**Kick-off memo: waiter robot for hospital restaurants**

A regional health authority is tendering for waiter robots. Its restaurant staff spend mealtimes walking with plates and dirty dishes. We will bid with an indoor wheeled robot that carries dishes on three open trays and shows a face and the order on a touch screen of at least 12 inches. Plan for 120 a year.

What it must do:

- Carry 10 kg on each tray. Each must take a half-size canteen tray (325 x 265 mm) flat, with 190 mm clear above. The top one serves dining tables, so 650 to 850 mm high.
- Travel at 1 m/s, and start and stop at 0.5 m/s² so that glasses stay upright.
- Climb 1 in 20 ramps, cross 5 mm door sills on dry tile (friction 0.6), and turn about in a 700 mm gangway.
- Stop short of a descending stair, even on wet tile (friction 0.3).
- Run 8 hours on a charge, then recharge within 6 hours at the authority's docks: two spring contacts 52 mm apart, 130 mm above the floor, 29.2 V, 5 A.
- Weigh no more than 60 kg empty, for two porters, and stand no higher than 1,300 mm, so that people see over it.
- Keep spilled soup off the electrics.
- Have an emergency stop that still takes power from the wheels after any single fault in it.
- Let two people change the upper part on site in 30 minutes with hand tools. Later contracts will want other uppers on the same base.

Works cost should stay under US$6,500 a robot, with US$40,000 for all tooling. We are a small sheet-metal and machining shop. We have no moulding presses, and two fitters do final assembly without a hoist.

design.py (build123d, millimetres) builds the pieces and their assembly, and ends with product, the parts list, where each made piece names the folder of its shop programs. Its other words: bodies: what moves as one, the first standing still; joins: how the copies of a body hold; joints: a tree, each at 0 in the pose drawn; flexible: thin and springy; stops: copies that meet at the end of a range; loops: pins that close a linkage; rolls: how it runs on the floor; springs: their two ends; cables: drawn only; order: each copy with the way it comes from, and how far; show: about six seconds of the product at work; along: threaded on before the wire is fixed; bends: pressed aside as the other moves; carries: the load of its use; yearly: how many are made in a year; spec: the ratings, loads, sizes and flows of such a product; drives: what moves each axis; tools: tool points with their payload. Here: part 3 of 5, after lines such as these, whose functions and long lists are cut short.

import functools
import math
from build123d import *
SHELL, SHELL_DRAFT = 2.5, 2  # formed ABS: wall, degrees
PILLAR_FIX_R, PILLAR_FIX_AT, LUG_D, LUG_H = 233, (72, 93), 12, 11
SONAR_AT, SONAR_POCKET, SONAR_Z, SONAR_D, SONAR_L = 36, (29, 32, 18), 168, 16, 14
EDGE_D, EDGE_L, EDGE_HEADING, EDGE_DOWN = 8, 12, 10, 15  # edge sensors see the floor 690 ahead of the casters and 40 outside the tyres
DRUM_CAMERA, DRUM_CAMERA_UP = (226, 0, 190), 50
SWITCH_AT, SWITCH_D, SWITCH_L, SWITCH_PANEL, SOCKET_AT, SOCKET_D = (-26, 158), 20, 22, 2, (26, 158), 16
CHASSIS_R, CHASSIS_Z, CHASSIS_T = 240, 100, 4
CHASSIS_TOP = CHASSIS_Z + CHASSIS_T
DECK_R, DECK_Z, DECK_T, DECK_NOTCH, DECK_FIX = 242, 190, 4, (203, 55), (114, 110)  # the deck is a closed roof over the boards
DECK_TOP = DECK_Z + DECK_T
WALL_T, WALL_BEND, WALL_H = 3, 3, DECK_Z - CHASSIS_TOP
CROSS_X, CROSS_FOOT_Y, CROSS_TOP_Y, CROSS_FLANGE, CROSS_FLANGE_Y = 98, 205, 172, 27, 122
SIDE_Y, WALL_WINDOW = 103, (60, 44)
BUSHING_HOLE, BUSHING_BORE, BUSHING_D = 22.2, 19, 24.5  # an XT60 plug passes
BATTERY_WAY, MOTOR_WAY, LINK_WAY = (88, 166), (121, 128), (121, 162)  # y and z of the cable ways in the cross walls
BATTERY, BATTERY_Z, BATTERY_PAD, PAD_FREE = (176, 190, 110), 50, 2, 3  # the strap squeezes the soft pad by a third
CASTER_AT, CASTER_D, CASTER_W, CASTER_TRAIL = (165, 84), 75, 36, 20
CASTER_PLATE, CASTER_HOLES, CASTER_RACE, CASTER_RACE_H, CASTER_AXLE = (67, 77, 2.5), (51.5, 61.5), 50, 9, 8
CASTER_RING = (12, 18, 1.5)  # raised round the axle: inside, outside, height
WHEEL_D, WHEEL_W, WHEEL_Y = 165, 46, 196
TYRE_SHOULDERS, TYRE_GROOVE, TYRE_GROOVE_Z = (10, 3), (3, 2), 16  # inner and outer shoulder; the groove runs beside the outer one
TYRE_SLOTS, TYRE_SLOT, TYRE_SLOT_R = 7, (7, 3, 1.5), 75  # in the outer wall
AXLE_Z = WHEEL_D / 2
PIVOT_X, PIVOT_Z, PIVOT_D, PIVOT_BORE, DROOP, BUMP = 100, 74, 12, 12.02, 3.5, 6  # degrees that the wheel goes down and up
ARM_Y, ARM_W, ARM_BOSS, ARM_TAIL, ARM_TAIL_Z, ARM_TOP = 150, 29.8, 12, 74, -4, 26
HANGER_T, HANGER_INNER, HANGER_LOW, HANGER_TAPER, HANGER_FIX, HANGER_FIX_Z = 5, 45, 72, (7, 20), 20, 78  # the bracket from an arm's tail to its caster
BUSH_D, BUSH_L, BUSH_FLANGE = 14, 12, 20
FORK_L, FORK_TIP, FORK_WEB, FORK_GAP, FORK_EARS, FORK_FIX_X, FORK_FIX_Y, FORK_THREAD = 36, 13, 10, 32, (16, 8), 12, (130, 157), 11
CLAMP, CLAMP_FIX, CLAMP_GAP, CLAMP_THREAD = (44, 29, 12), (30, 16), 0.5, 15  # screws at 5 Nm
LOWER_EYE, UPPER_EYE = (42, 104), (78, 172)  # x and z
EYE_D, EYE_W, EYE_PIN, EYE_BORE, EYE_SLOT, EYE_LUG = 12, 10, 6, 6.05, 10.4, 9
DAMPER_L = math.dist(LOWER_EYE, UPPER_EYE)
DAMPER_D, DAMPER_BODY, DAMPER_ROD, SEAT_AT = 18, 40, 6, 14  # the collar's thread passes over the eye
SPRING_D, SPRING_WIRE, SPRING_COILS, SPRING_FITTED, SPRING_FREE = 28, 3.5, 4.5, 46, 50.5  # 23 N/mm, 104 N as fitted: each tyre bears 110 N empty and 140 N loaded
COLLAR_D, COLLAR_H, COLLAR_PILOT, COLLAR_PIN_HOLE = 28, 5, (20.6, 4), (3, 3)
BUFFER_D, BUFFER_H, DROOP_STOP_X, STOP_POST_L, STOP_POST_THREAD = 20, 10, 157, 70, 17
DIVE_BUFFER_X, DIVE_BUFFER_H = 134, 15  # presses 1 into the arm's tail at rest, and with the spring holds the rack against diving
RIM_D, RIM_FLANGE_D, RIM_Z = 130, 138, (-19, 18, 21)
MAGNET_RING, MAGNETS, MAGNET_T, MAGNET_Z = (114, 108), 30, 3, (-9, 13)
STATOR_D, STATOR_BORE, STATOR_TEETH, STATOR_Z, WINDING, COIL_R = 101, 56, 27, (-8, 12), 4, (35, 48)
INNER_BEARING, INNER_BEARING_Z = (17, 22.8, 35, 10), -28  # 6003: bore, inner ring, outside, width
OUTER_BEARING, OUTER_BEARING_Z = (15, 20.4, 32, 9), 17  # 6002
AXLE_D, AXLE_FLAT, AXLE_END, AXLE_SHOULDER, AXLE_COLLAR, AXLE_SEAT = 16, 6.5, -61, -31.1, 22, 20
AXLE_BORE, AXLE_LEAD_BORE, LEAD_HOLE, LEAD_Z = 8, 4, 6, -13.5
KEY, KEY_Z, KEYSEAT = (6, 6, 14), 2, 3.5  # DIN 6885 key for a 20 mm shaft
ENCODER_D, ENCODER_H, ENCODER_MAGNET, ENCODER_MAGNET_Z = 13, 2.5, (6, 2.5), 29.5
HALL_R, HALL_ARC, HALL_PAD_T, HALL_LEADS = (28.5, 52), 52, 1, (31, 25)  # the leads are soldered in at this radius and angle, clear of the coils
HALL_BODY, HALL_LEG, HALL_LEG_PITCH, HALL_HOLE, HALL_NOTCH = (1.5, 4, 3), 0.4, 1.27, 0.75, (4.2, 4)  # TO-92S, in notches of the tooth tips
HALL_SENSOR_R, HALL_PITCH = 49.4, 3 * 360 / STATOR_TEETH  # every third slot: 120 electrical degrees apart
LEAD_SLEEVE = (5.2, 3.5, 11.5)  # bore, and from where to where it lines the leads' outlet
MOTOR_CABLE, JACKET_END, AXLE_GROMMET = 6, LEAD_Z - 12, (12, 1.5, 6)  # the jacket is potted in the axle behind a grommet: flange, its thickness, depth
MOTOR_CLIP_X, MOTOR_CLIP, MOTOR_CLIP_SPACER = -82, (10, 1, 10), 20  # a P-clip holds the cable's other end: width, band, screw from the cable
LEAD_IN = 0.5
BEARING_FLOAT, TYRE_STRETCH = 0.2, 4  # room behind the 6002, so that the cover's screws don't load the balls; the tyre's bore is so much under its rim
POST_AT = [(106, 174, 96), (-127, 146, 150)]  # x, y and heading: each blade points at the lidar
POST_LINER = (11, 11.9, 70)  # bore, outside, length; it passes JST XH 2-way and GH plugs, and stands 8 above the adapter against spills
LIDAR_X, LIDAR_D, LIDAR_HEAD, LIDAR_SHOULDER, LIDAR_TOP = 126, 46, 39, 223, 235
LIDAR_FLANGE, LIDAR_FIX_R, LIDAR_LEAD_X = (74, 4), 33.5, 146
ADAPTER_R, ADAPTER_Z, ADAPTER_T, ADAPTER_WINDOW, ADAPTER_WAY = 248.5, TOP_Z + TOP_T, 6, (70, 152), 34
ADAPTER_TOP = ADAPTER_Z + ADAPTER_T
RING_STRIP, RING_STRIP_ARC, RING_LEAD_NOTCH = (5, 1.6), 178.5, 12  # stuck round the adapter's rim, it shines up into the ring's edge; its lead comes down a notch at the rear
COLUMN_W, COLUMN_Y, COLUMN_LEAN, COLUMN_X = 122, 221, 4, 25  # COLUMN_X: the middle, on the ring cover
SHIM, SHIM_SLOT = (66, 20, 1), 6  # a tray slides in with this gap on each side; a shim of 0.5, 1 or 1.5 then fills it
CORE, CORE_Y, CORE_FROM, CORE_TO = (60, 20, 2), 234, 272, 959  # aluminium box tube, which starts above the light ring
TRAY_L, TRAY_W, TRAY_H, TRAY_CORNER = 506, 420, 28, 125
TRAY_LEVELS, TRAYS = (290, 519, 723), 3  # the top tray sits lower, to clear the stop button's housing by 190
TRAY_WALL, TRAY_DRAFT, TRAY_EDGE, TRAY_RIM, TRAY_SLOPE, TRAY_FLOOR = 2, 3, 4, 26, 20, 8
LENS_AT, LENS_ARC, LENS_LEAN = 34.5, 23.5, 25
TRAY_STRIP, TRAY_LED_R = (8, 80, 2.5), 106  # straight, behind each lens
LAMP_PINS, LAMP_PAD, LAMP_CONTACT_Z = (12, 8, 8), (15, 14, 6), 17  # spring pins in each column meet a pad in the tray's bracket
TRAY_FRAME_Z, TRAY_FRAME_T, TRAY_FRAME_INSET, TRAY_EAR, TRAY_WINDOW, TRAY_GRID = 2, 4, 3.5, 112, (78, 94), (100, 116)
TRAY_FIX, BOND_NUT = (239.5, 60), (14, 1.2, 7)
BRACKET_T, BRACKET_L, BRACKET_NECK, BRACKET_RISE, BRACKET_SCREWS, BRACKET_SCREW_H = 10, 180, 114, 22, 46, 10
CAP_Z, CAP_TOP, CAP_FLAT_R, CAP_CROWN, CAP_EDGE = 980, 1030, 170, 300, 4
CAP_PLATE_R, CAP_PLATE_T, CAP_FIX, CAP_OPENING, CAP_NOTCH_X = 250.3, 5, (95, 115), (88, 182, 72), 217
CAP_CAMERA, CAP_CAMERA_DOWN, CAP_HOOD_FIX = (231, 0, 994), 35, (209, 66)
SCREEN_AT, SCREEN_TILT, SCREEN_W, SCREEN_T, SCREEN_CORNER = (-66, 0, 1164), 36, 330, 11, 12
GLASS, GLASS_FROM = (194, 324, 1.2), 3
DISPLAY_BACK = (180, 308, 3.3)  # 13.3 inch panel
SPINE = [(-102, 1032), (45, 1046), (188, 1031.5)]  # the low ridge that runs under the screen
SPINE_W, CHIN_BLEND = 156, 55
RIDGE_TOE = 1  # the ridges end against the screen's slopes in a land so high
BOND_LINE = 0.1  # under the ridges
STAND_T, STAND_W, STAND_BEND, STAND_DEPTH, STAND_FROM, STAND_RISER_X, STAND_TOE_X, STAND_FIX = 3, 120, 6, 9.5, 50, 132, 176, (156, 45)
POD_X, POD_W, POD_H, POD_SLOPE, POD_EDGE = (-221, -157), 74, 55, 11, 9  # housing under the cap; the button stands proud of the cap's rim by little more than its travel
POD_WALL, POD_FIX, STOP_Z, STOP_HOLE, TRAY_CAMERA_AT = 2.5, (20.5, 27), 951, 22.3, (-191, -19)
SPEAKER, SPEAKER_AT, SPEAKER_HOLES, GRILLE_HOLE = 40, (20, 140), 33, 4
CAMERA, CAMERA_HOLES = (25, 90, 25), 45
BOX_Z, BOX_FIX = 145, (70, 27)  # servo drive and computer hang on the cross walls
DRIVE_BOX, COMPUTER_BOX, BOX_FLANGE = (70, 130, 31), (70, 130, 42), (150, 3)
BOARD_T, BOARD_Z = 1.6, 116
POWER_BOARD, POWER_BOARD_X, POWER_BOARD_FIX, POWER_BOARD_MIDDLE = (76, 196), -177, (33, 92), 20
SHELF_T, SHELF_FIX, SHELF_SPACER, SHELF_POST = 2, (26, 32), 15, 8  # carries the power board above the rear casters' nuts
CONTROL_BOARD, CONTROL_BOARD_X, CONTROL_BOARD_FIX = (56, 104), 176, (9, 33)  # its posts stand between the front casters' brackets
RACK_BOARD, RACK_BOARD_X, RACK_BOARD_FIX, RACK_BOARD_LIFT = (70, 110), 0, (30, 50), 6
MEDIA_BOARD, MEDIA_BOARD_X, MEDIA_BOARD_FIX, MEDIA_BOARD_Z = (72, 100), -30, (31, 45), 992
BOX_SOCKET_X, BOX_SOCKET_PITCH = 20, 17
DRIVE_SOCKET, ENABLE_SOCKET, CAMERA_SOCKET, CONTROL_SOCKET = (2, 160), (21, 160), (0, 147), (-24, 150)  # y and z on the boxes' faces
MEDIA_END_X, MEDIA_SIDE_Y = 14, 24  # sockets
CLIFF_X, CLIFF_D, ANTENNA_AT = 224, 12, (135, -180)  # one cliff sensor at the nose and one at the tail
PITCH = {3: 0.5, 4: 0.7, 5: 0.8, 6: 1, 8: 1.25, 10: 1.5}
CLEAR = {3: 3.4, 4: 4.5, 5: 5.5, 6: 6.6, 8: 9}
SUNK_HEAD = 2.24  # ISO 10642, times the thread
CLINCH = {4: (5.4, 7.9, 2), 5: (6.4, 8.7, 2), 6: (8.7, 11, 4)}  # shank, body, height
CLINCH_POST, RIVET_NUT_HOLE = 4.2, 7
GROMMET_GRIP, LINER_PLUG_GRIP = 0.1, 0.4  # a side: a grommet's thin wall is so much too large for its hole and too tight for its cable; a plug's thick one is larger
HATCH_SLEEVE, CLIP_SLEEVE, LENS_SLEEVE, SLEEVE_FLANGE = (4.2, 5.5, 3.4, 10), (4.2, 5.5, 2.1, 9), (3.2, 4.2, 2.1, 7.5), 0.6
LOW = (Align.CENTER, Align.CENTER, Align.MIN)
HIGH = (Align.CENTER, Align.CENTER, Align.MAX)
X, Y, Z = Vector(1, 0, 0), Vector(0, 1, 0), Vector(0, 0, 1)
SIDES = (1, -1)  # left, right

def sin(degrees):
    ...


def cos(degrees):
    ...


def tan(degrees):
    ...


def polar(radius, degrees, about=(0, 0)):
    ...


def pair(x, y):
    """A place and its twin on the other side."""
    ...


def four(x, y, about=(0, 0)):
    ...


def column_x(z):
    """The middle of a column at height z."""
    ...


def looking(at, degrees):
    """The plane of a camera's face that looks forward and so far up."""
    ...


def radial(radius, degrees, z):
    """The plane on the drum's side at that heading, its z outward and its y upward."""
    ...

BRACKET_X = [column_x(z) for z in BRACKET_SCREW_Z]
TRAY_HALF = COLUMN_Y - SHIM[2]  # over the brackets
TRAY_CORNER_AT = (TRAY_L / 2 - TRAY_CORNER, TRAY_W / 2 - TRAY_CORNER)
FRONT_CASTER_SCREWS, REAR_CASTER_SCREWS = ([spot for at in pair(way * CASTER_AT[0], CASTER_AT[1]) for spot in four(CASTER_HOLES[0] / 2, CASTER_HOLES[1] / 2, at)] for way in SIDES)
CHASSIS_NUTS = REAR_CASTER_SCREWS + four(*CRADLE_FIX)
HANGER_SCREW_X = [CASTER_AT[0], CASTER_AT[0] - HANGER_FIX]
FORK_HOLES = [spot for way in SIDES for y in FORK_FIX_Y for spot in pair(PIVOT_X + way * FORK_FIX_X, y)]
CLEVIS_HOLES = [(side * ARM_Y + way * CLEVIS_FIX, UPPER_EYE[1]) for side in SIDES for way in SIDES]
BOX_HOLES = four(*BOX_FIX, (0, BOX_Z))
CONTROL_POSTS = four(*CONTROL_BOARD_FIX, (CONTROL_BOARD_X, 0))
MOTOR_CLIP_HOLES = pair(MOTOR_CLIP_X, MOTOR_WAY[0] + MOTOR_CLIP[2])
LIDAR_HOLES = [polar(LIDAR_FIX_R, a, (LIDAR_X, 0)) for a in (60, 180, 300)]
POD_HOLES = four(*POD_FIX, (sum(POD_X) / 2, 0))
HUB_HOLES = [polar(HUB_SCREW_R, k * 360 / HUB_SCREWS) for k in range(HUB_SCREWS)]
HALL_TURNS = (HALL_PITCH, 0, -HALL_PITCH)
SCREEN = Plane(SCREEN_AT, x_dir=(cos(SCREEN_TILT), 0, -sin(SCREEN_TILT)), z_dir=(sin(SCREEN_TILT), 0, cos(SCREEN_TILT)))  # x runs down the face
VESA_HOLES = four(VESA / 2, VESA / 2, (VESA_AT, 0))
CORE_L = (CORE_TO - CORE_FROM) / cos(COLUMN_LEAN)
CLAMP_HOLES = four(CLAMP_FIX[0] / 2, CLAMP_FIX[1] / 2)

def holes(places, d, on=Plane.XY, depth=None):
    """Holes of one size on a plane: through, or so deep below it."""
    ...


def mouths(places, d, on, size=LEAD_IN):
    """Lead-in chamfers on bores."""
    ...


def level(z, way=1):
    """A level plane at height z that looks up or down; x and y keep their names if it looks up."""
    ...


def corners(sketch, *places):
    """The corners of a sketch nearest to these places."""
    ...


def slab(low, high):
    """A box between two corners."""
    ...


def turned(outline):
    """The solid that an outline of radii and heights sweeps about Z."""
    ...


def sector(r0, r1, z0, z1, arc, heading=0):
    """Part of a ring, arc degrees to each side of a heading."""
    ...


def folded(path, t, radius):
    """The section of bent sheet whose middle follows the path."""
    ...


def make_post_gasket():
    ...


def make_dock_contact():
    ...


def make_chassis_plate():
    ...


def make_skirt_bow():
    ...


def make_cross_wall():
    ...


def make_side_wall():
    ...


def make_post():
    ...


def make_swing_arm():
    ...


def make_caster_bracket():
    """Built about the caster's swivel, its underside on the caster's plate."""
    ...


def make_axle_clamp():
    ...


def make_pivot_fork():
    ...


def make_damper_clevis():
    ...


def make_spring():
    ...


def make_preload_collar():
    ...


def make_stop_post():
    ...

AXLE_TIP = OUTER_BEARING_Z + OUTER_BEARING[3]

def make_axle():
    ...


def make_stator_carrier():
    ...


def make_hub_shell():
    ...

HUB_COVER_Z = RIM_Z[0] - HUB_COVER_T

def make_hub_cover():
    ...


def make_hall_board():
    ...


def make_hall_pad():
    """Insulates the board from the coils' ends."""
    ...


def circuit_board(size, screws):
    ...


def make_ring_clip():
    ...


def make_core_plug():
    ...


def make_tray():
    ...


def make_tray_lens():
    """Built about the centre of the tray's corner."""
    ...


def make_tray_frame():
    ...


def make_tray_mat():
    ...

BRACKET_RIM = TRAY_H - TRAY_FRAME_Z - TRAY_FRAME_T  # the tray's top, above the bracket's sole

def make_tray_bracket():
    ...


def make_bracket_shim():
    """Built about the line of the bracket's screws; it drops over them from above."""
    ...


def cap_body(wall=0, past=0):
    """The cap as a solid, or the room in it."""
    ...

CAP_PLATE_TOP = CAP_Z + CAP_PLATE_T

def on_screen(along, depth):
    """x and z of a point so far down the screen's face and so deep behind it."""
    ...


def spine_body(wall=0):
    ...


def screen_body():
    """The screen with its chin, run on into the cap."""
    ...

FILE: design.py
def ridge(front):
    # The low ridge on the cap is a piece before the screen and one behind it
    with BuildPart() as cover:
        add(spine_body())
        add(cap_body(-BOND_LINE), mode=Mode.SUBTRACT)
        add(screen_body(), mode=Mode.SUBTRACT)
        add(spine_body(SHELL) & slab((SPINE[0][0] + 40, -SPINE_W, CAP_Z), (CAP_OPENING[1] - 10, SPINE_W, CAP_TOP + 30)), mode=Mode.SUBTRACT)
        split(bisect_by=SCREEN.offset(-SCREEN_T / 2), keep=Keep.TOP if front else Keep.BOTTOM)
        lift = Z * (RIDGE_TOE if front else -RIDGE_TOE)
        clear = cover.part - Pos(lift) * screen_body()
        laps = [Solid.extrude(face, -lift) for face in clear.faces() if face.normal_at().get_angle(-SCREEN.z_dir * lift.Z) < SCREEN_TILT / 2]
        add(clear + laps, mode=Mode.INTERSECT)
    return cover.part


def make_front_ridge():
    return ridge(True)


def make_rear_ridge():
    return ridge(False)


STAND_TOP, STAND_FOOT_Z = on_screen(STAND_FROM, STAND_DEPTH - STAND_T / 2), CAP_PLATE_TOP + STAND_T / 2
STAND_PATH = [STAND_TOP, (STAND_RISER_X, STAND_TOP[1] - (STAND_RISER_X - STAND_TOP[0]) * tan(SCREEN_TILT)), (STAND_RISER_X, STAND_FOOT_Z), (STAND_TOE_X, STAND_FOOT_Z)]
STAND_FACE = SCREEN.offset(STAND_T - STAND_DEPTH)


def make_screen_stand():
    with BuildPart() as stand:
        extrude(Plane.XZ * folded(STAND_PATH, STAND_T, STAND_BEND), amount=STAND_W / 2, both=True)
        holes(VESA_HOLES, CLEAR[3], STAND_FACE, STAND_T + 1)
        mouths(VESA_HOLES, CLEAR[3], STAND_FACE, (SUNK_HEAD * 3 - CLEAR[3]) / 2)  # the heads lie flush, 2 behind the display
        holes(pair(*STAND_FIX), CLINCH[5][0], level(STAND_FOOT_Z + STAND_T), 2 * STAND_T)
    return stand.part


def pod_body(wall=0):
    back, front, bottom = POD_X[0] + wall, POD_X[1] - wall, CAP_Z - POD_H + wall
    with BuildPart() as pod:
        with BuildSketch(Plane.XZ):
            Polygon((back, CAP_Z + wall), (back, bottom), (front - POD_SLOPE, bottom), (front, CAP_Z + wall), align=None)
        extrude(amount=POD_W / 2 - wall, both=True)
        fillet(pod.edges() - pod.edges().group_by(Axis.Z)[-1], POD_EDGE - wall)
    return pod.part


def make_stop_housing():
    with BuildPart() as pod:
        add(pod_body())
        add(pod_body(POD_WALL), mode=Mode.SUBTRACT)
        with BuildSketch(level(CAP_Z)):
            with Locations(*[(x, y + math.copysign(1.5, y)) for x, y in POD_HOLES]):
                SlotOverall(LUG_D + 3, LUG_D, rotation=90)
        extrude(amount=-LUG_H)
        holes(POD_HOLES, 5, level(CAP_Z), 9)
        holes([(0, STOP_Z)], STOP_HOLE, Plane.YZ.offset(POD_X[0] + POD_WALL + 1), POD_WALL + 2)
        holes([TRAY_CAMERA_AT], 12.2, level(CAP_Z - POD_H + POD_WALL + 1), POD_WALL + 2)
    return pod.part


# ---------------------------------------------------------------- bought: fasteners


def screw(m, length, head, key, socket):
    """A socket screw from the outline of its head, which ends on its top face."""
    with BuildPart() as solid:
        add(turned([(0, -length), (0.39 * m, -length), (m / 2, 0.12 * m - length), *head, (0, head[-1][1])]))
        with BuildSketch(level(head[-1][1])):
            RegularPolygon(key / 2, 6, major_radius=False)
        extrude(amount=-socket, mode=Mode.SUBTRACT)
    return solid.part


def make_cap_screw(m, length):
    d, key = {5: (8.5, 4), 6: (10, 5), 8: (13, 6)}[m]
    return screw(m, length, [(m / 2, 0), (d / 2, 0), (d / 2, 0.9 * m), (0.45 * d, m)], key, 0.55 * m)


def make_button_screw(m, length):
    d, key = {3: (5.7, 2), 4: (7.6, 2.5), 5: (9.5, 3), 6: (10.5, 4)}[m]
    return screw(m, length, [(m / 2, 0), (d / 2, 0), (d / 2, 0.1 * m), (0.42 * d, 0.34 * m), (0.27 * d, 0.55 * m)], key, 0.35 * m)


def make_sunk_screw(m, length):
    d = SUNK_HEAD * m
    return screw(m, length, [(m / 2, (m - d) / 2), (d / 2, 0)], {3: 2, 4: 2.5, 5: 3, 6: 4, 8: 5}[m], 0.44 * m)


def make_set_screw(m, length):
    return screw(m, length, [(m / 2, 0)], m / 2, 0.5 * m)


def make_shoulder_screw(d, length, m, thread, head, key):
    """ISO 7379; the shoulder's end lies on z = 0."""
    neck = 3 * PITCH[m] if m < 8 else 2 * PITCH[m]
    outline = [(m / 2, -neck), (0.39 * m, -neck), (0.39 * m, 0), (0.47 * d, 0), (d / 2, 0.03 * d), (d / 2, length), (head[0] / 2, length), (head[0] / 2, length + head[1] - 0.5), (head[0] / 2 - 0.5, length + head[1])]
    return screw(m, thread, outline, key, 0.6 * head[1])


def make_nut(m, flats, height, collar=0):
    with BuildPart() as nut:
        with BuildSketch():
            RegularPolygon(flats / 2, 6, major_radius=False)
        extrude(amount=height)
        if collar:
            Cylinder(0.45 * flats, height + collar, align=LOW)
        Hole(m / 2)
    return nut.part


def sleeve(bore, d, z0, z1):
    return turned([(bore / 2, z0), (d / 2, z0), (d / 2, z1), (bore / 2, z1)])


def make_clinch_nut(m):
    shank, d, height = CLINCH[m]
    return turned([(m / 2, -0.9), (shank / 2, -0.9), (shank / 2, 0), (d / 2, 0), (d / 2, height), (m / 2, height)])


def make_rivet_nut():
    return turned([(2.5, -12), (RIVET_NUT_HOLE / 2 - 0.05, -12), (RIVET_NUT_HOLE / 2 - 0.05, 0), (5, 0), (5, 1), (2.8, 1), (2.8, -6.5), (2.5, -6.5)])


def make_dowel(d, length):
    return turned([(0, 0), (0.4 * d, 0), (d / 2, 0.1 * d), (d / 2, length - 0.1 * d), (0.4 * d, length), (0, length)])


def make_spacer(m, length, stud):
    with BuildPart() as spacer:
        with BuildSketch():
            RegularPolygon({3: 5.5, 4: 7}[m] / 2, 6, major_radius=False)
        extrude(amount=length)
        Cylinder(m / 2, stud, align=HIGH)
        holes([(0, 0)], m, level(length), min(length - 0.8, 10))
    return spacer.part


def make_bond_nut(length):
    """A threaded collar on a bonding disc, whose face lies at z = length."""
    d, t, collar = BOND_NUT
    return turned([(2, 0), (collar / 2, 0), (collar / 2, length - t), (d / 2, length - t), (d / 2, length), (0, length), (0, 12), (2, 12)])


def make_snap_bushing():
    bore, hole, rim = BUSHING_BORE / 2, BUSHING_HOLE / 2, BUSHING_D / 2
    with BuildPart() as bushing:
        add(turned([(bore + 0.5, 1.5), (rim - 0.5, 1.5), (rim, 0), (hole - 0.02, 0), (hole - 0.02, -WALL_T), (hole + 0.4, -WALL_T), (hole - 0.6, -WALL_T - 3), (hole - 1.2, -WALL_T - 3), (hole - 1.2, 0), (bore, 0)]))
        with PolarLocations(hole, 6):
            Box(4, 2, WALL_T + 3, align=HIGH, mode=Mode.SUBTRACT)  # slits between the fingers
    return bushing.part


def make_flanged_sleeve(size):
    """Its foot stands on z = 0, and the screw's head on its flange."""
    bore, d, length, flange = size
    return turned([(bore / 2, 0), (d / 2, 0), (d / 2, length), (flange / 2, length), (flange / 2, length + SLEEVE_FLANGE), (bore / 2, length + SLEEVE_FLANGE)])


def make_cable_grommet(hole, size, cables, grip=GROMMET_GRIP):
    """Its flange lies on z = 0; each cable is a diameter and its y."""
    flange, t, depth = size
    with BuildPart() as grommet:
        Cylinder(flange / 2, t, align=LOW)
        Cylinder(hole / 2 + grip, depth, align=HIGH)
        chamfer(grommet.edges().group_by(Axis.Z)[0], LEAD_IN + grip)
        for d, y in cables:
            holes([(0, y)], d - 2 * GROMMET_GRIP)
    return grommet.part


def make_cable_clip():
    """Built about its screw; the cable runs along X, on the side of -Y."""
    width, band, reach = MOTOR_CLIP
    with BuildPart() as clip:
        with BuildSketch(Plane.YZ):
            with Locations((-reach, 0)):
                Rectangle(reach + width / 2, 2 * band, align=(Align.MIN, Align.MIN))
            with Locations((-reach, MOTOR_CABLE / 2 + band)):
                Circle(MOTOR_CABLE / 2 + band)
                Circle(MOTOR_CABLE / 2, mode=Mode.SUBTRACT)
        extrude(amount=width / 2, both=True)
        holes([(0, 0)], CLEAR[4])
    return clip.part


# ---------------------------------------------------------------- bought: running gear


def make_bush():
    bore = PIVOT_D / 2 + 0.03
    return turned([(bore, 1 - BUSH_L), (BUSH_D / 2 - 0.4, 1 - BUSH_L), (BUSH_D / 2, 1.8 - BUSH_L), (BUSH_D / 2, 0), (BUSH_FLANGE / 2, 0), (BUSH_FLANGE / 2, 1), (bore, 1)])


def make_buffer(height):
    return turned([(0, -height), (0.42 * BUFFER_D, -height), (BUFFER_D / 2, -1.5), (BUFFER_D / 2, 0), (3, 0), (3, 15), (0, 15)])


def damper_eye(z):
    with BuildPart() as eye:
        with BuildSketch(Plane.XZ):
            with Locations((0, z)):
                Circle(EYE_D / 2)
                Circle(EYE_PIN / 2 + 0.03, mode=Mode.SUBTRACT)
        extrude(amount=EYE_W / 2, both=True)
    return eye.part


DAMPER_TOP = DAMPER_L - 10


def make_damper_body():
    foot, bore = DAMPER_TOP - DAMPER_BODY, DAMPER_ROD / 2 + 0.03
    with BuildPart() as body:
        add(turned([(bore, foot), (DAMPER_D / 2 - 1, foot), (DAMPER_D / 2, foot + 1), (DAMPER_D / 2, DAMPER_TOP), (4, DAMPER_TOP), (4, DAMPER_L - 4), (0, DAMPER_L - 4), (0, foot + 32), (bore, foot + 32)]))
        add(damper_eye(DAMPER_L))
    return body.part


def make_damper_rod():
    seat, pilot = COLLAR_D / 2, COLLAR_PILOT[0] / 2
    with BuildPart() as rod:
        add(turned([(0, 4), (4, 4), (4, SEAT_AT - 2.5), (seat, SEAT_AT - 2.5), (seat, SEAT_AT), (pilot, SEAT_AT), (pilot, SEAT_AT + 3), (DAMPER_ROD / 2, SEAT_AT + 3), (DAMPER_ROD / 2, 50), (0, 50)]))
        add(damper_eye(0))
    return rod.part


def make_inner_ring(bearing):
    return sleeve(bearing[0], bearing[1], 0, bearing[3])


def make_outer_ring(bearing):
    """With its balls and both lip seals."""
    _, inner, outer, width = bearing
    lip, land = inner / 2 + 0.05, outer / 2 - 2
    return turned([(lip, 0.3), (land, 0.3), (land, 0), (outer / 2, 0), (outer / 2, width), (land, width), (land, width - 0.3), (lip, width - 0.3)])


def make_key():
    with BuildPart() as key:
        with BuildSketch(Plane((0, AXLE_SEAT / 2 - KEYSEAT, KEY_Z), x_dir=Z, z_dir=Y)):
            SlotOverall(KEY[2], KEY[0])
        extrude(amount=KEY[1])
    return key.part


FIRST_TOOTH = 90 + 180 / STATOR_TEETH  # a slot lies at the middle Hall sensor


def make_stator_core():
    with BuildPart() as core:
        with BuildSketch(level(STATOR_Z[0])):
            Circle(STATOR_BORE / 2 + 5.5)
            with PolarLocations(STATOR_D / 2 - 10, STATOR_TEETH, FIRST_TOOTH):
                Rectangle(18, 4)
            with PolarLocations(STATOR_D / 2 - 1.1, STATOR_TEETH, FIRST_TOOTH):
                Rectangle(1.8, 9)
            Circle(STATOR_BORE / 2, mode=Mode.SUBTRACT)
        extrude(amount=STATOR_Z[1] - STATOR_Z[0])
        with Locations(*[Location((*polar(HALL_SENSOR_R, 90 + turn), STATOR_Z[0]), 90 + turn) for turn in HALL_TURNS]):
            Box(3, *HALL_NOTCH, align=LOW, mode=Mode.SUBTRACT)
    return core.part


def make_stator_winding():
    middle, length = sum(STATOR_Z) / 2, STATOR_Z[1] - STATOR_Z[0]
    with BuildPart() as coil:
        with BuildSketch(Plane.YZ.offset(COIL_R[0])):
            with Locations((0, middle)):
                RectangleRounded(7.6, length + 2 * WINDING, 2.5)
                Rectangle(4, length, mode=Mode.SUBTRACT)
        extrude(amount=COIL_R[1] - COIL_R[0])
    with BuildPart() as winding:
        with PolarLocations(0, STATOR_TEETH, FIRST_TOOTH):
            add(coil.part)
        add(sleeve(2 * COIL_R[0] - 3, 2 * COIL_R[0] + 2, STATOR_Z[0] - WINDING + 0.5, STATOR_Z[0] - 1))  # phase connections
    return winding.part


def make_hall_sensor():
    """Its face looks along X, across the air gap; the legs hang from z = 0."""
    with BuildPart() as sensor:
        Box(*HALL_BODY, align=LOW)
        with GridLocations(0, HALL_LEG_PITCH, 1, 3):
            Box(HALL_LEG, HALL_LEG, WINDING + HALL_PAD_T + BOARD_T + 0.6, align=HIGH)
    return sensor.part


def make_magnet_ring():
    with BuildPart() as ring:
        with BuildSketch(level(MAGNET_Z[0])):
            Circle(MAGNET_RING[0] / 2 - 0.02)
            Circle(MAGNET_RING[1] / 2, mode=Mode.SUBTRACT)
            with PolarLocations(MAGNET_RING[1] / 2 - MAGNET_T, MAGNETS):
                Rectangle(MAGNET_T + 0.2, 9.6, align=(Align.MIN, Align.CENTER))
        extrude(amount=MAGNET_Z[1] - MAGNET_Z[0])
    return ring.part


def make_tyre():
    """The tread as it is on the rim, the bore as it is moulded."""
    tread, half, bed, rim = WHEEL_D / 2, WHEEL_W / 2, (RIM_D - TYRE_STRETCH) / 2, RIM_FLANGE_D / 2 + 0.5
    with BuildPart() as tyre:
        with BuildSketch(Plane.XZ) as section:
            Polygon((bed, RIM_Z[0]), (rim, RIM_Z[0]), (rim + 1.5, -half), (tread, -half), (tread, half), (rim + 1.5, half), (rim, RIM_Z[1]), (bed, RIM_Z[1]), align=None)
            for z, radius in zip((-half, half), TYRE_SHOULDERS):
                fillet(corners(section, (tread, z)), radius)
            with Locations((tread, TYRE_GROOVE_Z)):
                Rectangle(2 * TYRE_GROOVE[1], TYRE_GROOVE[0], mode=Mode.SUBTRACT)
        revolve(axis=Axis.Z)
        with BuildSketch(level(half)):
            with PolarLocations(TYRE_SLOT_R, TYRE_SLOTS, 90):
                SlotOverall(*TYRE_SLOT[:2])
        extrude(amount=-TYRE_SLOT[2], mode=Mode.SUBTRACT)
    return tyre.part


def make_encoder():
    with BuildPart() as encoder:
        Cylinder(ENCODER_D / 2, 1.6, align=LOW)
        Box(5, 4.4, ENCODER_H, align=LOW)
    return encoder.part


def make_encoder_magnet():
    with BuildPart() as magnet:
        Cylinder(ENCODER_MAGNET[0] / 2, ENCODER_MAGNET[1], align=LOW)
    return magnet.part


CASTER_CROWN = -CASTER_PLATE[2] - CASTER_RACE_H
CASTER_HUB = (-CASTER_TRAIL, 0, CASTER_D / 2 - CHASSIS_Z)
CASTER_FORK_W, CASTER_SHEET = CASTER_W + 1, 2.5


def make_caster_plate():
    t, race, under = CASTER_PLATE[2], CASTER_RACE / 2, CASTER_CROWN - CASTER_SHEET - 0.1
    with BuildPart() as plate:
        with BuildSketch():
            RectangleRounded(*CASTER_PLATE[:2], 6)
        extrude(amount=-t)
        holes(four(CASTER_HOLES[0] / 2, CASTER_HOLES[1] / 2), CLEAR[6])
        add(turned([(0, -t), (race - 6, -t), (race - 2, -t - 4), (5, -t - 4), (5, under), (8, under), (6, under - 2.4), (0, under - 2.4)]))  # upper race and king pin
    return plate.part


def make_caster_fork():
    width = CASTER_FORK_W + 2 * CASTER_SHEET
    with BuildPart() as fork:
        with BuildSketch(Plane.XZ) as leg:
            x, z = CASTER_HUB[0], CASTER_HUB[2]
            Polygon((CASTER_RACE / 2 - 4, CASTER_CROWN), (x - 2, CASTER_CROWN), (x - 11, z - 10), (x + 8, z - 10), (CASTER_RACE / 2 - 4, CASTER_CROWN - 12), align=None)
            fillet(leg.vertices().group_by(Axis.Y)[0], 8)
        extrude(amount=width / 2, both=True)
        with Locations((0, 0, CASTER_CROWN - CASTER_SHEET)):
            Box(120, CASTER_FORK_W, 90, align=HIGH, mode=Mode.SUBTRACT)
        add(turned([(0, CASTER_CROWN), (CASTER_RACE / 2, CASTER_CROWN), (CASTER_RACE / 2 - 2, CASTER_CROWN + 4.95), (0, CASTER_CROWN + 4.95)]))  # lower race
        holes([(0, 0)], 10.1)
        with BuildSketch(Plane.XZ):
            with Locations((x, z)):
                Circle(CASTER_AXLE / 2)
        extrude(amount=width / 2, both=True)
        for side in SIDES:
            with Locations(Plane((x, side * width / 2, z), z_dir=Y * side)):
                Cone(5.5, 4.5, 3, align=LOW)
                add(sleeve(*CASTER_RING[:2], 0, CASTER_RING[2]))
    return fork.part


def make_caster_wheel():
    tread, half, bore, hub = CASTER_D / 2, CASTER_W / 2, CASTER_AXLE / 2 + 0.05, CASTER_FORK_W / 2 - 0.1
    side = [(bore, hub), (12, hub), (13, half - 4), (25, half - 4), (27, half - 1), (29, half - 1), (29.5, half), (tread, half)]
    with BuildPart() as wheel:
        with BuildSketch(Plane.XZ) as section:
            Polygon(*[(r, -z) for r, z in side], *side[::-1], align=None)
            fillet(section.vertices().group_by(Axis.X)[-1], 7)
        revolve(axis=Axis.Z)
    return wheel.part


# ---------------------------------------------------------------- bought: electrics

BATTERY_LEAD = (-BATTERY[0] / 2 + 14, -BATTERY_WAY[0], BATTERY_WAY[1])
GAUGE_SOCKET = (BATTERY_LEAD[0], *BATTERY_WAY)


def make_battery():
    with BuildPart() as pack:
        with BuildSketch():
            RectangleRounded(*BATTERY[:2], 8)
        extrude(amount=BATTERY[2])
        chamfer(pack.edges().group_by(Axis.Z)[-1], 2)
        with Locations((BATTERY_LEAD[0], BATTERY_LEAD[1] + 5, BATTERY[2])):
            Box(20, 20, 12, align=(Align.MIN, Align.CENTER, Align.MIN))  # outlet of the pack's own lead
        with Locations((GAUGE_SOCKET[0], GAUGE_SOCKET[1] - 2, BATTERY[2])):
            Box(14, 12, 11, align=(Align.MIN, Align.CENTER, Align.MIN))  # the gauge's CAN socket
    return pack.part


def wall_box(size, fins, end_sockets, face_sockets):
    """A finned case with a flange at each end; x runs up the wall."""
    with BuildPart() as case:
        with BuildSketch():
            RectangleRounded(size[0], BOX_FLANGE[0], 3)
        extrude(amount=BOX_FLANGE[1])
        Box(*size, align=LOW)
        with Locations((0, 0, size[2])), GridLocations(0, 8, 1, fins):
            Box(size[0], 4, 6, align=HIGH, mode=Mode.SUBTRACT)
        with Locations(*[(row * BOX_SOCKET_PITCH, side * size[1] / 2, BOX_SOCKET_X) for row, side in end_sockets]):
            Box(12, 8, 14)
        with Locations(*[(z - BOX_Z, y, size[2]) for y, z in face_sockets]):
            Box(12, 16, 6, align=HIGH)
        holes(four(BOX_FIX[1], BOX_FIX[0]), CLEAR[4])
    return case.part


def make_servo_drive():
    return wall_box(DRIVE_BOX, 14, [(-1, 1), (-1, -1), (1, -1), (1, 1)], [DRIVE_SOCKET, ENABLE_SOCKET])


def make_computer():
    return wall_box(COMPUTER_BOX, 15, [(1, 1), (1, -1), (0, -1), (-1, 1)], [(-y, z) for y, z in (CAMERA_SOCKET, CONTROL_SOCKET)])


def make_lidar():
    flange, shoulder, top = LIDAR_FLANGE, LIDAR_SHOULDER - DECK_TOP, LIDAR_TOP - DECK_TOP
    with BuildPart() as lidar:
        add(turned([(0, 0), (flange[0] / 2, 0), (flange[0] / 2, flange[1]), (LIDAR_D / 2, flange[1]), (LIDAR_D / 2, shoulder - 8), (LIDAR_D / 2 - 2, shoulder),
                    (LIDAR_HEAD / 2, shoulder + 1), (LIDAR_HEAD / 2, top), (0, top)]))
        fillet(lidar.edges().group_by(Axis.Z)[-1], 3)
        holes([(x - LIDAR_X, y) for x, y in LIDAR_HOLES], CLEAR[3])
    return lidar.part


def make_depth_camera():
    with BuildPart() as camera:
        with BuildSketch():
            RectangleRounded(*CAMERA[:2], 10)
        extrude(amount=-CAMERA[2])
        with BuildSketch():
            RectangleRounded(CAMERA[0] - 4, CAMERA[1] - 4, 8)
        extrude(amount=-0.6, mode=Mode.SUBTRACT)
        holes([(0, y) for y in (-32, -17, 8, 33)], 9, depth=2)  # two imagers, projector, colour camera
        holes(pair(0, CAMERA_HOLES / 2), 3, level(-CAMERA[2], -1), 6)
    return camera.part


def make_sonar():
    return turned([(0, -SONAR_L), (SONAR_D / 2, -SONAR_L), (SONAR_D / 2, 0), (SONAR_D / 2 + 1.5, 0), (SONAR_D / 2 + 1, 1.5), (6, 1.5), (6, 0.8), (0, 0.8)])


def make_cliff_sensor():
    with BuildPart() as sensor:
        add(turned([(0, -9), (CLIFF_D / 2 + 2, -9), (CLIFF_D / 2 + 2, 0), (CLIFF_D / 2, 0), (CLIFF_D / 2, 14), (3, 14), (3, 18), (0, 18)]))
        holes(pair(0, 3), 4, level(-9, -1), 1)
    return sensor.part


def make_edge_sensor():
    with BuildPart() as sensor:
        Cylinder(EDGE_D / 2, EDGE_L, align=HIGH)
        holes([(way * 1.6, 0) for way in SIDES], 2.2, depth=0.5)  # laser and receiver
    return sensor.part


def make_antenna():
    return turned([(0, -CHASSIS_T), (3, -CHASSIS_T), (3, 0), (7, 0), (7, 14), (4.5, 18), (3.5, 72), (0, 72)])


def make_main_switch():
    with BuildPart() as switch:
        add(turned([(0, -SWITCH_L), (SWITCH_D / 2, -SWITCH_L), (SWITCH_D / 2, 0), (SWITCH_D / 2 + 1.5, 0), (SWITCH_D / 2 + 1, 2), (0, 2)]))
        with Locations(Location((0, 0, 1.5), (0, 10, 0))):
            Cylinder(SWITCH_D / 2 - 2, 5)
    return switch.part


def make_charge_socket():
    with BuildPart() as socket:
        add(turned([(0, -14), (SOCKET_D / 2, -14), (SOCKET_D / 2, 0), (9.5, 0), (9.5, 2), (SOCKET_D / 2, 2), (SOCKET_D / 2, 7), (6.3, 7), (6.3, -2), (0, -2)]))
        with Locations((3.5, 0, -2), (-3.5, 0, -2)):
            Cylinder(1.2, 7, align=LOW)
    return socket.part


TERMINAL_T, TERMINAL_L = 0.8, 17


def make_ring_terminal():
    with BuildPart() as terminal:
        with BuildSketch():
            Circle(4)
            Rectangle(9, 3.6, align=(Align.MIN, Align.CENTER))
            Circle(2.15, mode=Mode.SUBTRACT)
        extrude(amount=TERMINAL_T)
        with BuildSketch(Plane.YZ.offset(8)):
            with Locations((0, 2.2)):
                Circle(2.1)
                Circle(1.25, mode=Mode.SUBTRACT)
        extrude(amount=TERMINAL_L - 8)
    return terminal.part


def make_ring_lamp():
    with BuildPart() as strip:
        add(sector(ADAPTER_R, ADAPTER_R + RING_STRIP[1], 0, RING_STRIP[0], RING_STRIP_ARC))
    return strip.part


def make_tray_lamp():
    with BuildPart() as strip:
        Box(*TRAY_STRIP, align=LOW)
    return strip.part


def make_lamp_contact():
    with BuildPart() as block:
        Box(*LAMP_PINS, align=HIGH)
        with GridLocations(5, 0, 2, 1):
            Cylinder(1.2, SHIM[2], align=LOW)
        fillet(block.edges().group_by(Axis.Z)[-1], 0.8)
    return block.part


def make_lamp_pad():
    with BuildPart() as pad:
        Box(*LAMP_PAD, align=(Align.CENTER, Align.MIN, Align.MIN))
    return pad.part


def make_display():
    """Cover glass, with the panel bonded behind it."""
    with BuildPart() as display:
        with BuildSketch():
            RectangleRounded(*GLASS[:2], SCREEN_CORNER - GLASS_FROM)
        extrude(amount=-GLASS[2])
        with Locations((0, 0, -GLASS[2])):
            Box(*DISPLAY_BACK, align=HIGH)
    return display.part


def make_media_board():
    with BuildPart() as board:
        add(circuit_board(MEDIA_BOARD, four(*MEDIA_BOARD_FIX)))
        with Locations((0, 0, BOARD_T)):
            Box(34, 34, 12, align=LOW)  # heat sink
            with Locations((0, 0, 12)), GridLocations(4.5, 0, 7, 1):
                Box(2.5, 34, 9, align=HIGH, mode=Mode.SUBTRACT)
            with Locations(*[(x, side * (MEDIA_BOARD[1] / 2 - 8)) for x in (-MEDIA_END_X, MEDIA_END_X) for side in SIDES]):
                Box(16, 16, 12, align=LOW)  # sockets
            with Locations(*[(way * (MEDIA_BOARD[0] / 2 - 6), y) for way in SIDES for y in (-MEDIA_SIDE_Y, MEDIA_SIDE_Y)]):
                Box(12, 14, 8, align=LOW)
    return board.part

def make_speaker():
    with BuildPart() as speaker:
        with BuildSketch():
            RectangleRounded(SPEAKER, SPEAKER, 4)
        extrude(amount=3)
        add(turned([(0, 3), (18, 3), (13, 10), (15, 10), (15, 20), (0, 20)]))
        Cone(17, 6, 7, align=LOW, mode=Mode.SUBTRACT)
        holes(four(SPEAKER_HOLES / 2, SPEAKER_HOLES / 2), CLEAR[3])
    return speaker.part


def make_tray_camera():
    with BuildPart() as camera:
        Box(16, 16, 7, align=LOW)
        Cylinder(6, POD_WALL + 0.5, align=HIGH)
        holes([(0, 0)], 6, level(-POD_WALL - 0.5, -1), 1)
    return camera.part


STOP_D = 22  # threaded body in the hole
STOP_COLLAR = 29.5  # collar diameter
STOP_COLLAR_H = 11  # collar height
STOP_HEAD = 30  # mushroom head diameter
STOP_HEAD_H = 19  # head height
STOP_RISE = 39  # head's top above the panel, without a key
STOP_TRAVEL = 5  # travel to the latch
STOP_KEY_D = 0  # lock barrel in the head, 0 for twist release
STOP_PANEL = 2  # panel thickness that it is drawn for
STOP_MAX_PANEL = 5  # thickest panel
STOP_NUT = 29  # fixing ring diameter
STOP_NUT_H = 6  # fixing ring height
STOP_DEEP = 47  # depth behind the panel's front, without solder tabs
STOP_BLOCK_W = 10  # width of one contact block
STOP_BLOCK_L = 38  # length of the contact blocks
STOP_BLOCKS = 2  # contact blocks side by side
STOP_SCREW = 5.5  # head of a terminal screw, turned from behind (0: solder tabs)
STOP_TERM_W = 0  # solder tab's width (0: screw terminals)
STOP_TERM_T = 0  # solder tab's thickness
STOP_TERM_L = 0  # solder tab's length


def make_stop_body():
    with BuildPart() as body:
        Cylinder(STOP_COLLAR / 2, STOP_COLLAR_H, align=(Align.CENTER, Align.CENTER, Align.MIN))
        fillet(body.edges().group_by(Axis.Z)[-1], 1.2)
        Cylinder(STOP_D / 2, STOP_MAX_PANEL + STOP_NUT_H + 2, rotation=(180, 0, 0), align=(Align.CENTER, Align.CENTER, Align.MIN))
        with Locations((0, 0, STOP_COLLAR_H)):
            Cylinder(0.41 * STOP_D + 0.15, 2 * STOP_TRAVEL + 2, mode=Mode.SUBTRACT)  # the head's stem slides here
    return body.part


def make_stop_head():
    with BuildPart() as head:
        with Locations((0, 0, STOP_RISE - STOP_HEAD_H / 2)):
            Cylinder(STOP_HEAD / 2, STOP_HEAD_H)
        fillet(head.edges().group_by(Axis.Z)[-1], 0.5 * STOP_HEAD_H)
        fillet(head.edges().group_by(Axis.Z)[0], 1.5)
        with Locations((0, 0, STOP_COLLAR_H - 0.8)):
            Cylinder(0.41 * STOP_D, STOP_RISE - STOP_COLLAR_H - 2, align=(Align.CENTER, Align.CENTER, Align.MIN))
        if STOP_KEY_D:
            with Locations((0, 0, STOP_RISE - 1)):
                Cylinder(STOP_KEY_D / 2, 5, align=(Align.CENTER, Align.CENTER, Align.MIN))
            with Locations((0, 0, STOP_RISE + 4)):
                Box(2, 0.55 * STOP_KEY_D, 6, mode=Mode.SUBTRACT)  # keyway
        else:
            with BuildSketch(Plane.XY.offset(STOP_RISE)):  # arrows that show the way to turn
                for a in (0, 120, 240):
                    SlotArc(CenterArc((0, 0), 0.19 * STOP_HEAD, a, 60), 0.035 * STOP_HEAD)
                    with Locations(Location((0.19 * STOP_HEAD * math.cos(math.radians(a)), 0.19 * STOP_HEAD * math.sin(math.radians(a)), 0), (0, 0, a + 30))):
                        RegularPolygon(0.07 * STOP_HEAD, 3)
            extrude(amount=-0.7, mode=Mode.SUBTRACT)
    return head.part


def make_stop_nut():
    with BuildPart() as nut:
        with Locations((0, 0, -STOP_PANEL - STOP_NUT_H / 2)):
            Cylinder(STOP_NUT / 2, STOP_NUT_H)
            with PolarLocations(STOP_NUT / 2, 12):
                Cylinder(0.05 * STOP_NUT, STOP_NUT_H, mode=Mode.SUBTRACT)
            Cylinder(STOP_D / 2, STOP_NUT_H, mode=Mode.SUBTRACT)
    return nut.part


def make_stop_contacts():
    top = -STOP_MAX_PANEL - STOP_NUT_H - 2
    with BuildPart() as contacts:
        with Locations((0, 0, top - 3)):
            Box(STOP_COLLAR, STOP_COLLAR, 6)  # coupling on the body's end
        fillet(contacts.edges().filter_by(Axis.Z), 2)
        with Locations((0, 0, (top - 6 - STOP_DEEP) / 2)):
            with GridLocations(STOP_BLOCK_W, 0, STOP_BLOCKS, 1):
                Box(STOP_BLOCK_W - 0.3, STOP_BLOCK_L, STOP_DEEP + top - 6)
        if STOP_SCREW:
            with GridLocations(STOP_BLOCK_W, STOP_BLOCK_L, STOP_BLOCKS, 2):
                with Locations((0, 0, 8 - STOP_DEEP)):
                    Box(4.5, 12, 4.5, mode=Mode.SUBTRACT)  # the wire goes in at the block's end
            with GridLocations(STOP_BLOCK_W, STOP_BLOCK_L - 10, STOP_BLOCKS, 2):
                with Locations((0, 0, -STOP_DEEP)):
                    Cylinder(STOP_SCREW / 2 + 0.5, 6, mode=Mode.SUBTRACT)
                with Locations((0, 0, 2.2 - STOP_DEEP)):
                    Cylinder(STOP_SCREW / 2, 2.4)  # terminal screw, sunk
                with Locations((0, 0, 1 - STOP_DEEP)):
                    Box(STOP_SCREW, 1, 1.6, mode=Mode.SUBTRACT)
        else:
            with Locations((0, 0, -STOP_DEEP - STOP_TERM_L / 2)):
                with GridLocations(STOP_BLOCK_W, STOP_BLOCK_L - 1.6 * STOP_TERM_W, STOP_BLOCKS, 2):
                    Box(STOP_TERM_W, STOP_TERM_T, STOP_TERM_L)
    return contacts.part


# ---------------------------------------------------------------- places


def facing(point, way):
    """A place whose z looks along way."""
    return Plane(point, z_dir=way).location


def up(spots, z):
    return [Pos(x, y, z) for x, y in spots]


def down(spots, z):
    return [facing((x, y, z), -Z) for x, y in spots]


def column_point(side, along, across=0, out=0):
    """A point on a column's core: along it from its foot, forward, and outward from its middle."""
    return Vector(column_x(CORE_FROM), side * (CORE_Y + out), CORE_FROM) + COLUMN_UP * along + Vector(cos(COLUMN_LEAN), 0, sin(COLUMN_LEAN)) * across


HERE = Location()
COLUMN_UP = Vector(-sin(COLUMN_LEAN), 0, cos(COLUMN_LEAN))
DAMPER_UP = Vector(UPPER_EYE[0] - LOWER_EYE[0], 0, UPPER_EYE[1] - LOWER_EYE[1]).normalized()
HUBS = [Plane((0, side * WHEEL_Y, AXLE_Z), x_dir=X * side, z_dir=Y * side).location for side in SIDES]  # y of each looks down
DAMPERS = [Plane((LOWER_EYE[0], side * ARM_Y, LOWER_EYE[1]), x_dir=Y.cross(DAMPER_UP), z_dir=DAMPER_UP).location for side in SIDES]
COLLARS = [at * Location((0, 0, SEAT_AT + SPRING_FITTED), 90 - 90 * side) for at, side in zip(DAMPERS, SIDES)]  # the set screws look outward
CASTERS = up(four(*CASTER_AT), CHASSIS_Z)
CROSS_WALLS = [Location((way * CROSS_X, 0, CHASSIS_TOP), 90 - 90 * way) for way in SIDES]
BUSHINGS = [(-1, *BATTERY_LEAD[1:]), (-1, *GAUGE_SOCKET[1:])] + [(-1, side * MOTOR_WAY[0], MOTOR_WAY[1]) for side in SIDES] + [(way, side * LINK_WAY[0], LINK_WAY[1]) for way in SIDES for side in SIDES]
WALL_BOXES = [Plane((way * (CROSS_X + WALL_T), 0, BOX_Z), x_dir=Z, z_dir=X * way).location for way in SIDES]  # computer, servo drive
POSTS = [Location((x, side * y, DECK_TOP), side * heading) for x, y, heading in POST_AT for side in SIDES]
CAMERAS = [looking(DRUM_CAMERA, DRUM_CAMERA_UP), looking(CAP_CAMERA, -CAP_CAMERA_DOWN)]
CORES = [Location(column_point(side, 0), (0, -COLUMN_LEAN, 0)) for side in SIDES]
PLUGS = [core * end for core in CORES for end in (HERE, Location((0, 0, CORE_L), (0, 180, 0)))]
TRAY_CORNERS = [Location((TRAY_CORNER_AT[0], side * TRAY_CORNER_AT[1], z), side * LENS_AT) for z in TRAY_LEVELS for side in SIDES]
TRAY_FRAME_TOP = TRAY_FRAME_Z + TRAY_FRAME_T
BRACKETS = [Plane((x, side * TRAY_HALF, z + TRAY_FRAME_TOP), x_dir=X * side, z_dir=-Y * side).location for x, z in zip(BRACKET_X, TRAY_LEVELS) for side in SIDES]
BRACKET_SCREW_LINES = [at * Pos(0, BRACKET_RIM + BRACKET_SCREW_H) for at in BRACKETS]
TRAY_NUT_L, CAP_NUT_L = TRAY_H - TRAY_WALL - TRAY_FRAME_TOP, CAP_TOP - SHELL - CAP_PLATE_TOP
DISPLAY = SCREEN.location * Pos(GLASS_FROM + GLASS[0] / 2, 0, 0)
STOP = Plane((POD_X[0], 0, STOP_Z), x_dir=Z, z_dir=-X).location
SHELF_Z = CHASSIS_TOP + SHELF_SPACER
LINER_TOP = DECK_Z - 1 + POST_LINER[2]
POWER_AT, CONTROL_AT = Vector(POWER_BOARD_X, 0, SHELF_Z + SHELF_POST), Vector(CONTROL_BOARD_X, 0, BOARD_Z)
RACK_AT, MEDIA_AT = Vector(RACK_BOARD_X, 0, ADAPTER_TOP + RACK_BOARD_LIFT), Vector(MEDIA_BOARD_X, 0, MEDIA_BOARD_Z)
HALL_AT = Location((0, 0, STATOR_Z[0] - WINDING - HALL_PAD_T), (180, 0, -90))

if __name__ == "__main__":
    m3x6, m3x8, m4x6, m4x8, m4x10, m4x12, m5x12, m6x12, m6x16 = (make_button_screw(*size) for size in ((3, 6), (3, 8), (4, 6), (4, 8), (4, 10), (4, 12), (5, 12), (6, 12), (6, 16)))
    insert, clinch_m6, buffer = sleeve(4, 5, -8, 0), make_clinch_nut(6), make_buffer(BUFFER_H)
    side_wall, cross_wall, post, bushing = make_side_wall(), make_cross_wall(), make_post(), make_snap_bushing()
    caster_plate, caster_fork, caster_wheel = make_caster_plate(), make_caster_fork(), make_caster_wheel()
    fork, arm, clamp, clevis, bush, stop_post = make_pivot_fork(), make_swing_arm(), make_axle_clamp(), make_damper_clevis(), make_bush(), make_stop_post()
    damper_body, damper_rod, spring, collar = make_damper_body(), make_damper_rod(), make_spring(), make_preload_collar()
    pivot_screw, eye_screw, eye_nut = make_shoulder_screw(PIVOT_D, 40, 10, 16, (18, 8), 6), make_shoulder_screw(EYE_PIN, 30, 5, 9.5, (10, 4.5), 3), make_nut(5, 8, 4.7, 1.5)
    axle, key, carrier, stator_core, winding, hall_board = make_axle(), make_key(), make_stator_carrier(), make_stator_core(), make_stator_winding(), make_hall_board()
    hub_shell, hub_cover, magnet_ring, tyre, encoder, encoder_magnet = make_hub_shell(), make_hub_cover(), make_magnet_ring(), make_tyre(), make_encoder(), make_encoder_magnet()
    inner_6003, outer_6003, inner_6002, outer_6002 = (make(bearing) for bearing in (INNER_BEARING, OUTER_BEARING) for make in (make_inner_ring, make_outer_ring))
    camera, sonar, cliff_sensor, contact, speaker = make_depth_camera(), make_sonar(), make_cliff_sensor(), make_dock_contact(), make_speaker()
    plug, clip, rivet_nut, bracket = make_core_plug(), make_ring_clip(), make_rivet_nut(), make_tray_bracket()
    tray, tray_frame, mat, lens, tray_lamp = make_tray(), make_tray_frame(), make_tray_mat(), make_tray_lens(), make_tray_lamp()
    hanger, hall_pad, hall_sensor, edge_sensor, post_gasket = make_caster_bracket(), make_hall_pad(), make_hall_sensor(), make_edge_sensor(), make_post_gasket()
    shim, lamp_contact, lamp_pad = make_bracket_shim(), make_lamp_contact(), make_lamp_pad()
    assembly = Compound(children=[
        Pos(0, 0, CHASSIS_Z) * make_chassis_plate(),  # Chassis plate-1
        *[at * cross_wall for at in CROSS_WALLS],  # Cross wall
        *[Plane.XZ.offset(-side * (SIDE_Y + WALL_T / 2) - WALL_T / 2).location * Pos(0, CHASSIS_TOP) * side_wall for side in SIDES],  # Side wall
        *[Rot(0, 0, heading) * make_skirt_bow() for heading in (0, 180)],  # Skirt bow
        *[at * clinch_m6 for at in up(CHASSIS_NUTS, CHASSIS_TOP)],  # Chassis nut
        *[at * clinch_m6 for at in down(four(*DECK_FIX), DECK_Z - WALL_T)],  # Deck nut
        *[facing((way * CROSS_X, y, z), -X * way) * make_clinch_nut(4) for way in SIDES for y, z in BOX_HOLES],  # Box nut
        *[at * sleeve(3, CLINCH_POST, 0, BOARD_Z - CHASSIS_Z) for at in up(CONTROL_POSTS, CHASSIS_Z)],  # Board post
        *[facing((way * (CROSS_X + WALL_T), y, z), X * way) * bushing for way, y, z in BUSHINGS],  # Snap bushing
        *[at * caster_plate for at in CASTERS],  # Caster plate
        *[at * caster_fork for at in CASTERS],  # Caster fork
        *[at * facing(CASTER_HUB, Y) * caster_wheel for at in CASTERS],  # Caster wheel
        *[at * m6x12 for at in down(REAR_CASTER_SCREWS, CHASSIS_Z - CASTER_PLATE[2])],  # Caster screw
        *[at * make_button_screw(6, 8) for at in down(FRONT_CASTER_SCREWS, CHASSIS_Z - CASTER_PLATE[2])],  # Front caster screw
        *[Location((PIVOT_X, side * ARM_Y, PIVOT_Z), 90 - 90 * side) * fork for side in SIDES],  # Pivot fork
        *[at * make_cap_screw(6, 12) for at in up(FORK_HOLES, CHASSIS_TOP)],  # Fork screw
        *[Location((PIVOT_X, side * ARM_Y, PIVOT_Z), 180) * arm for side in SIDES],  # Swing arm
        *[Location((CASTER_AT[0], side * CASTER_AT[1], CHASSIS_Z), 90 - 90 * side) * hanger for side in SIDES],  # Caster bracket
        *[facing((x, side * (ARM_Y + ARM_W / 2), HANGER_FIX_Z), Y * side) * make_cap_screw(6, 35) for side in SIDES for x in HANGER_SCREW_X],  # Tail screw
        *[facing((PIVOT_X, side * ARM_Y + end * ARM_W / 2, PIVOT_Z), Y * end) * bush for side in SIDES for end in SIDES],  # Pivot bush
        *[facing((PIVOT_X, side * (ARM_Y - FORK_GAP / 2), PIVOT_Z), Y * side) * pivot_screw for side in SIDES],  # Pivot screw
        *[at * clamp for at in up(pair(0, ARM_Y), AXLE_Z - AXLE_FLAT - CLAMP[2])],  # Axle clamp
        *[at * make_cap_screw(6, 25) for side in SIDES for at in down([(x, side * ARM_Y + y) for x, y in CLAMP_HOLES], AXLE_Z - AXLE_FLAT - CLAMP[2])],  # Clamp screw
        *[Pos(UPPER_EYE[0], side * ARM_Y, UPPER_EYE[1]) * clevis for side in SIDES],  # Damper clevis
        *[facing((CROSS_X + WALL_T, y, z), X) * make_cap_screw(5, 12) for y, z in CLEVIS_HOLES],  # Clevis screw
        *[at * damper_body for at in DAMPERS],  # Damper body
        *[at * damper_rod for at in DAMPERS],  # Damper rod
        *[at * Pos(0, 0, SEAT_AT) * spring for at in DAMPERS],  # Spring
        *[at * collar for at in COLLARS],  # Preload collar
        *[at * radial(DAMPER_D / 2 + 5, 90, COLLAR_H / 2).location * make_set_screw(3, 5) for at in COLLARS],  # Collar screw
        *[facing((x, side * (ARM_Y + ARM_W / 2 - 30), z), Y * side) * eye_screw for x, z in (LOWER_EYE, UPPER_EYE) for side in SIDES],  # Eye screw
        *[facing((x, side * (ARM_Y + ARM_W / 2 - 30), z), -Y * side) * eye_nut for x, z in (LOWER_EYE, UPPER_EYE) for side in SIDES],  # Eye nut
        *[at * buffer for at in up(pair(DROOP_STOP_X, ARM_Y), CHASSIS_Z)],  # Droop stop
        *[at * make_nut(6, 10, 5.2, 1.8) for at in up(pair(DROOP_STOP_X, ARM_Y), CHASSIS_TOP)],  # Droop stop nut
        *[at * make_buffer(DIVE_BUFFER_H) for at in up(pair(DIVE_BUFFER_X, ARM_Y), CHASSIS_Z)],  # Dive buffer
        *[at * make_nut(6, 10, 5.2, 1.8) for at in up(pair(DIVE_BUFFER_X, ARM_Y), CHASSIS_TOP)],  # Dive buffer nut
        *[at * buffer for at in up(pair(0, ARM_Y), DECK_Z - STOP_POST_L)],  # Bump stop
        *[at * stop_post for at in up(pair(0, ARM_Y), DECK_Z - STOP_POST_L)],  # Stop post
        *[at * m6x16 for at in up(pair(0, ARM_Y), DECK_TOP)],  # Stop post screw
        *[hub * axle for hub in HUBS],  # Axle
        *[hub * key for hub in HUBS],  # Key
        *[hub * facing((0, 0, LEAD_Z), Y) * sleeve(LEAD_SLEEVE[0], LEAD_HOLE - 0.1, *LEAD_SLEEVE[1:]) for hub in HUBS],  # Lead sleeve
        *[hub * facing((0, 0, AXLE_END), -Z) * make_cable_grommet(AXLE_BORE, AXLE_GROMMET, [(MOTOR_CABLE, 0)]) for hub in HUBS],  # Axle grommet
        *[hub * sleeve(MOTOR_CABLE, AXLE_BORE - 0.05, AXLE_END + AXLE_GROMMET[2], JACKET_END) for hub in HUBS],  # Lead potting
        *[hub * carrier for hub in HUBS],  # Stator carrier
        *[hub * stator_core for hub in HUBS],  # Stator core
        *[hub * winding for hub in HUBS],  # Stator winding
        *[hub * HALL_AT * Pos(0, 0, -HALL_PAD_T) * hall_pad for hub in HUBS],  # Hall pad
        *[hub * HALL_AT * hall_board for hub in HUBS],  # Hall board
        *[hub * Location((*polar(HALL_SENSOR_R, 90 + turn), STATOR_Z[0]), 90 + turn) * hall_sensor for hub in HUBS for turn in HALL_TURNS],  # Hall sensor
        *[hub * Pos(0, 0, AXLE_TIP) * encoder for hub in HUBS],  # Encoder
        *[hub * Pos(0, 0, ENCODER_MAGNET_Z) * encoder_magnet for hub in HUBS],  # Encoder magnet
        *[hub * Pos(0, 0, INNER_BEARING_Z) * inner_6003 for hub in HUBS],  # Cover bearing inner ring
        *[hub * Pos(0, 0, INNER_BEARING_Z) * outer_6003 for hub in HUBS],  # Cover bearing outer ring
        *[hub * Pos(0, 0, OUTER_BEARING_Z) * inner_6002 for hub in HUBS],  # Shell bearing inner ring
        *[hub * Pos(0, 0, OUTER_BEARING_Z) * outer_6002 for hub in HUBS],  # Shell bearing outer ring
        *[hub * hub_shell for hub in HUBS],  # Hub shell
        *[hub * magnet_ring for hub in HUBS],  # Magnet ring
        *[hub * hub_cover for hub in HUBS],  # Hub cover
        *[hub * at * m4x12 for hub in HUBS for at in down(HUB_HOLES, HUB_COVER_Z)],  # Hub screw
        *[hub * tyre for hub in HUBS],  # Tyre
        *[at * make_spacer(4, MOTOR_CLIP_SPACER, 6) for at in up(MOTOR_CLIP_HOLES, CHASSIS_TOP)],  # Cable clip spacer
        *[Location((*spot, CHASSIS_TOP + MOTOR_CLIP_SPACER), 90 - 90 * side) * make_cable_clip() for spot, side in zip(MOTOR_CLIP_HOLES, SIDES)],  # Cable clip
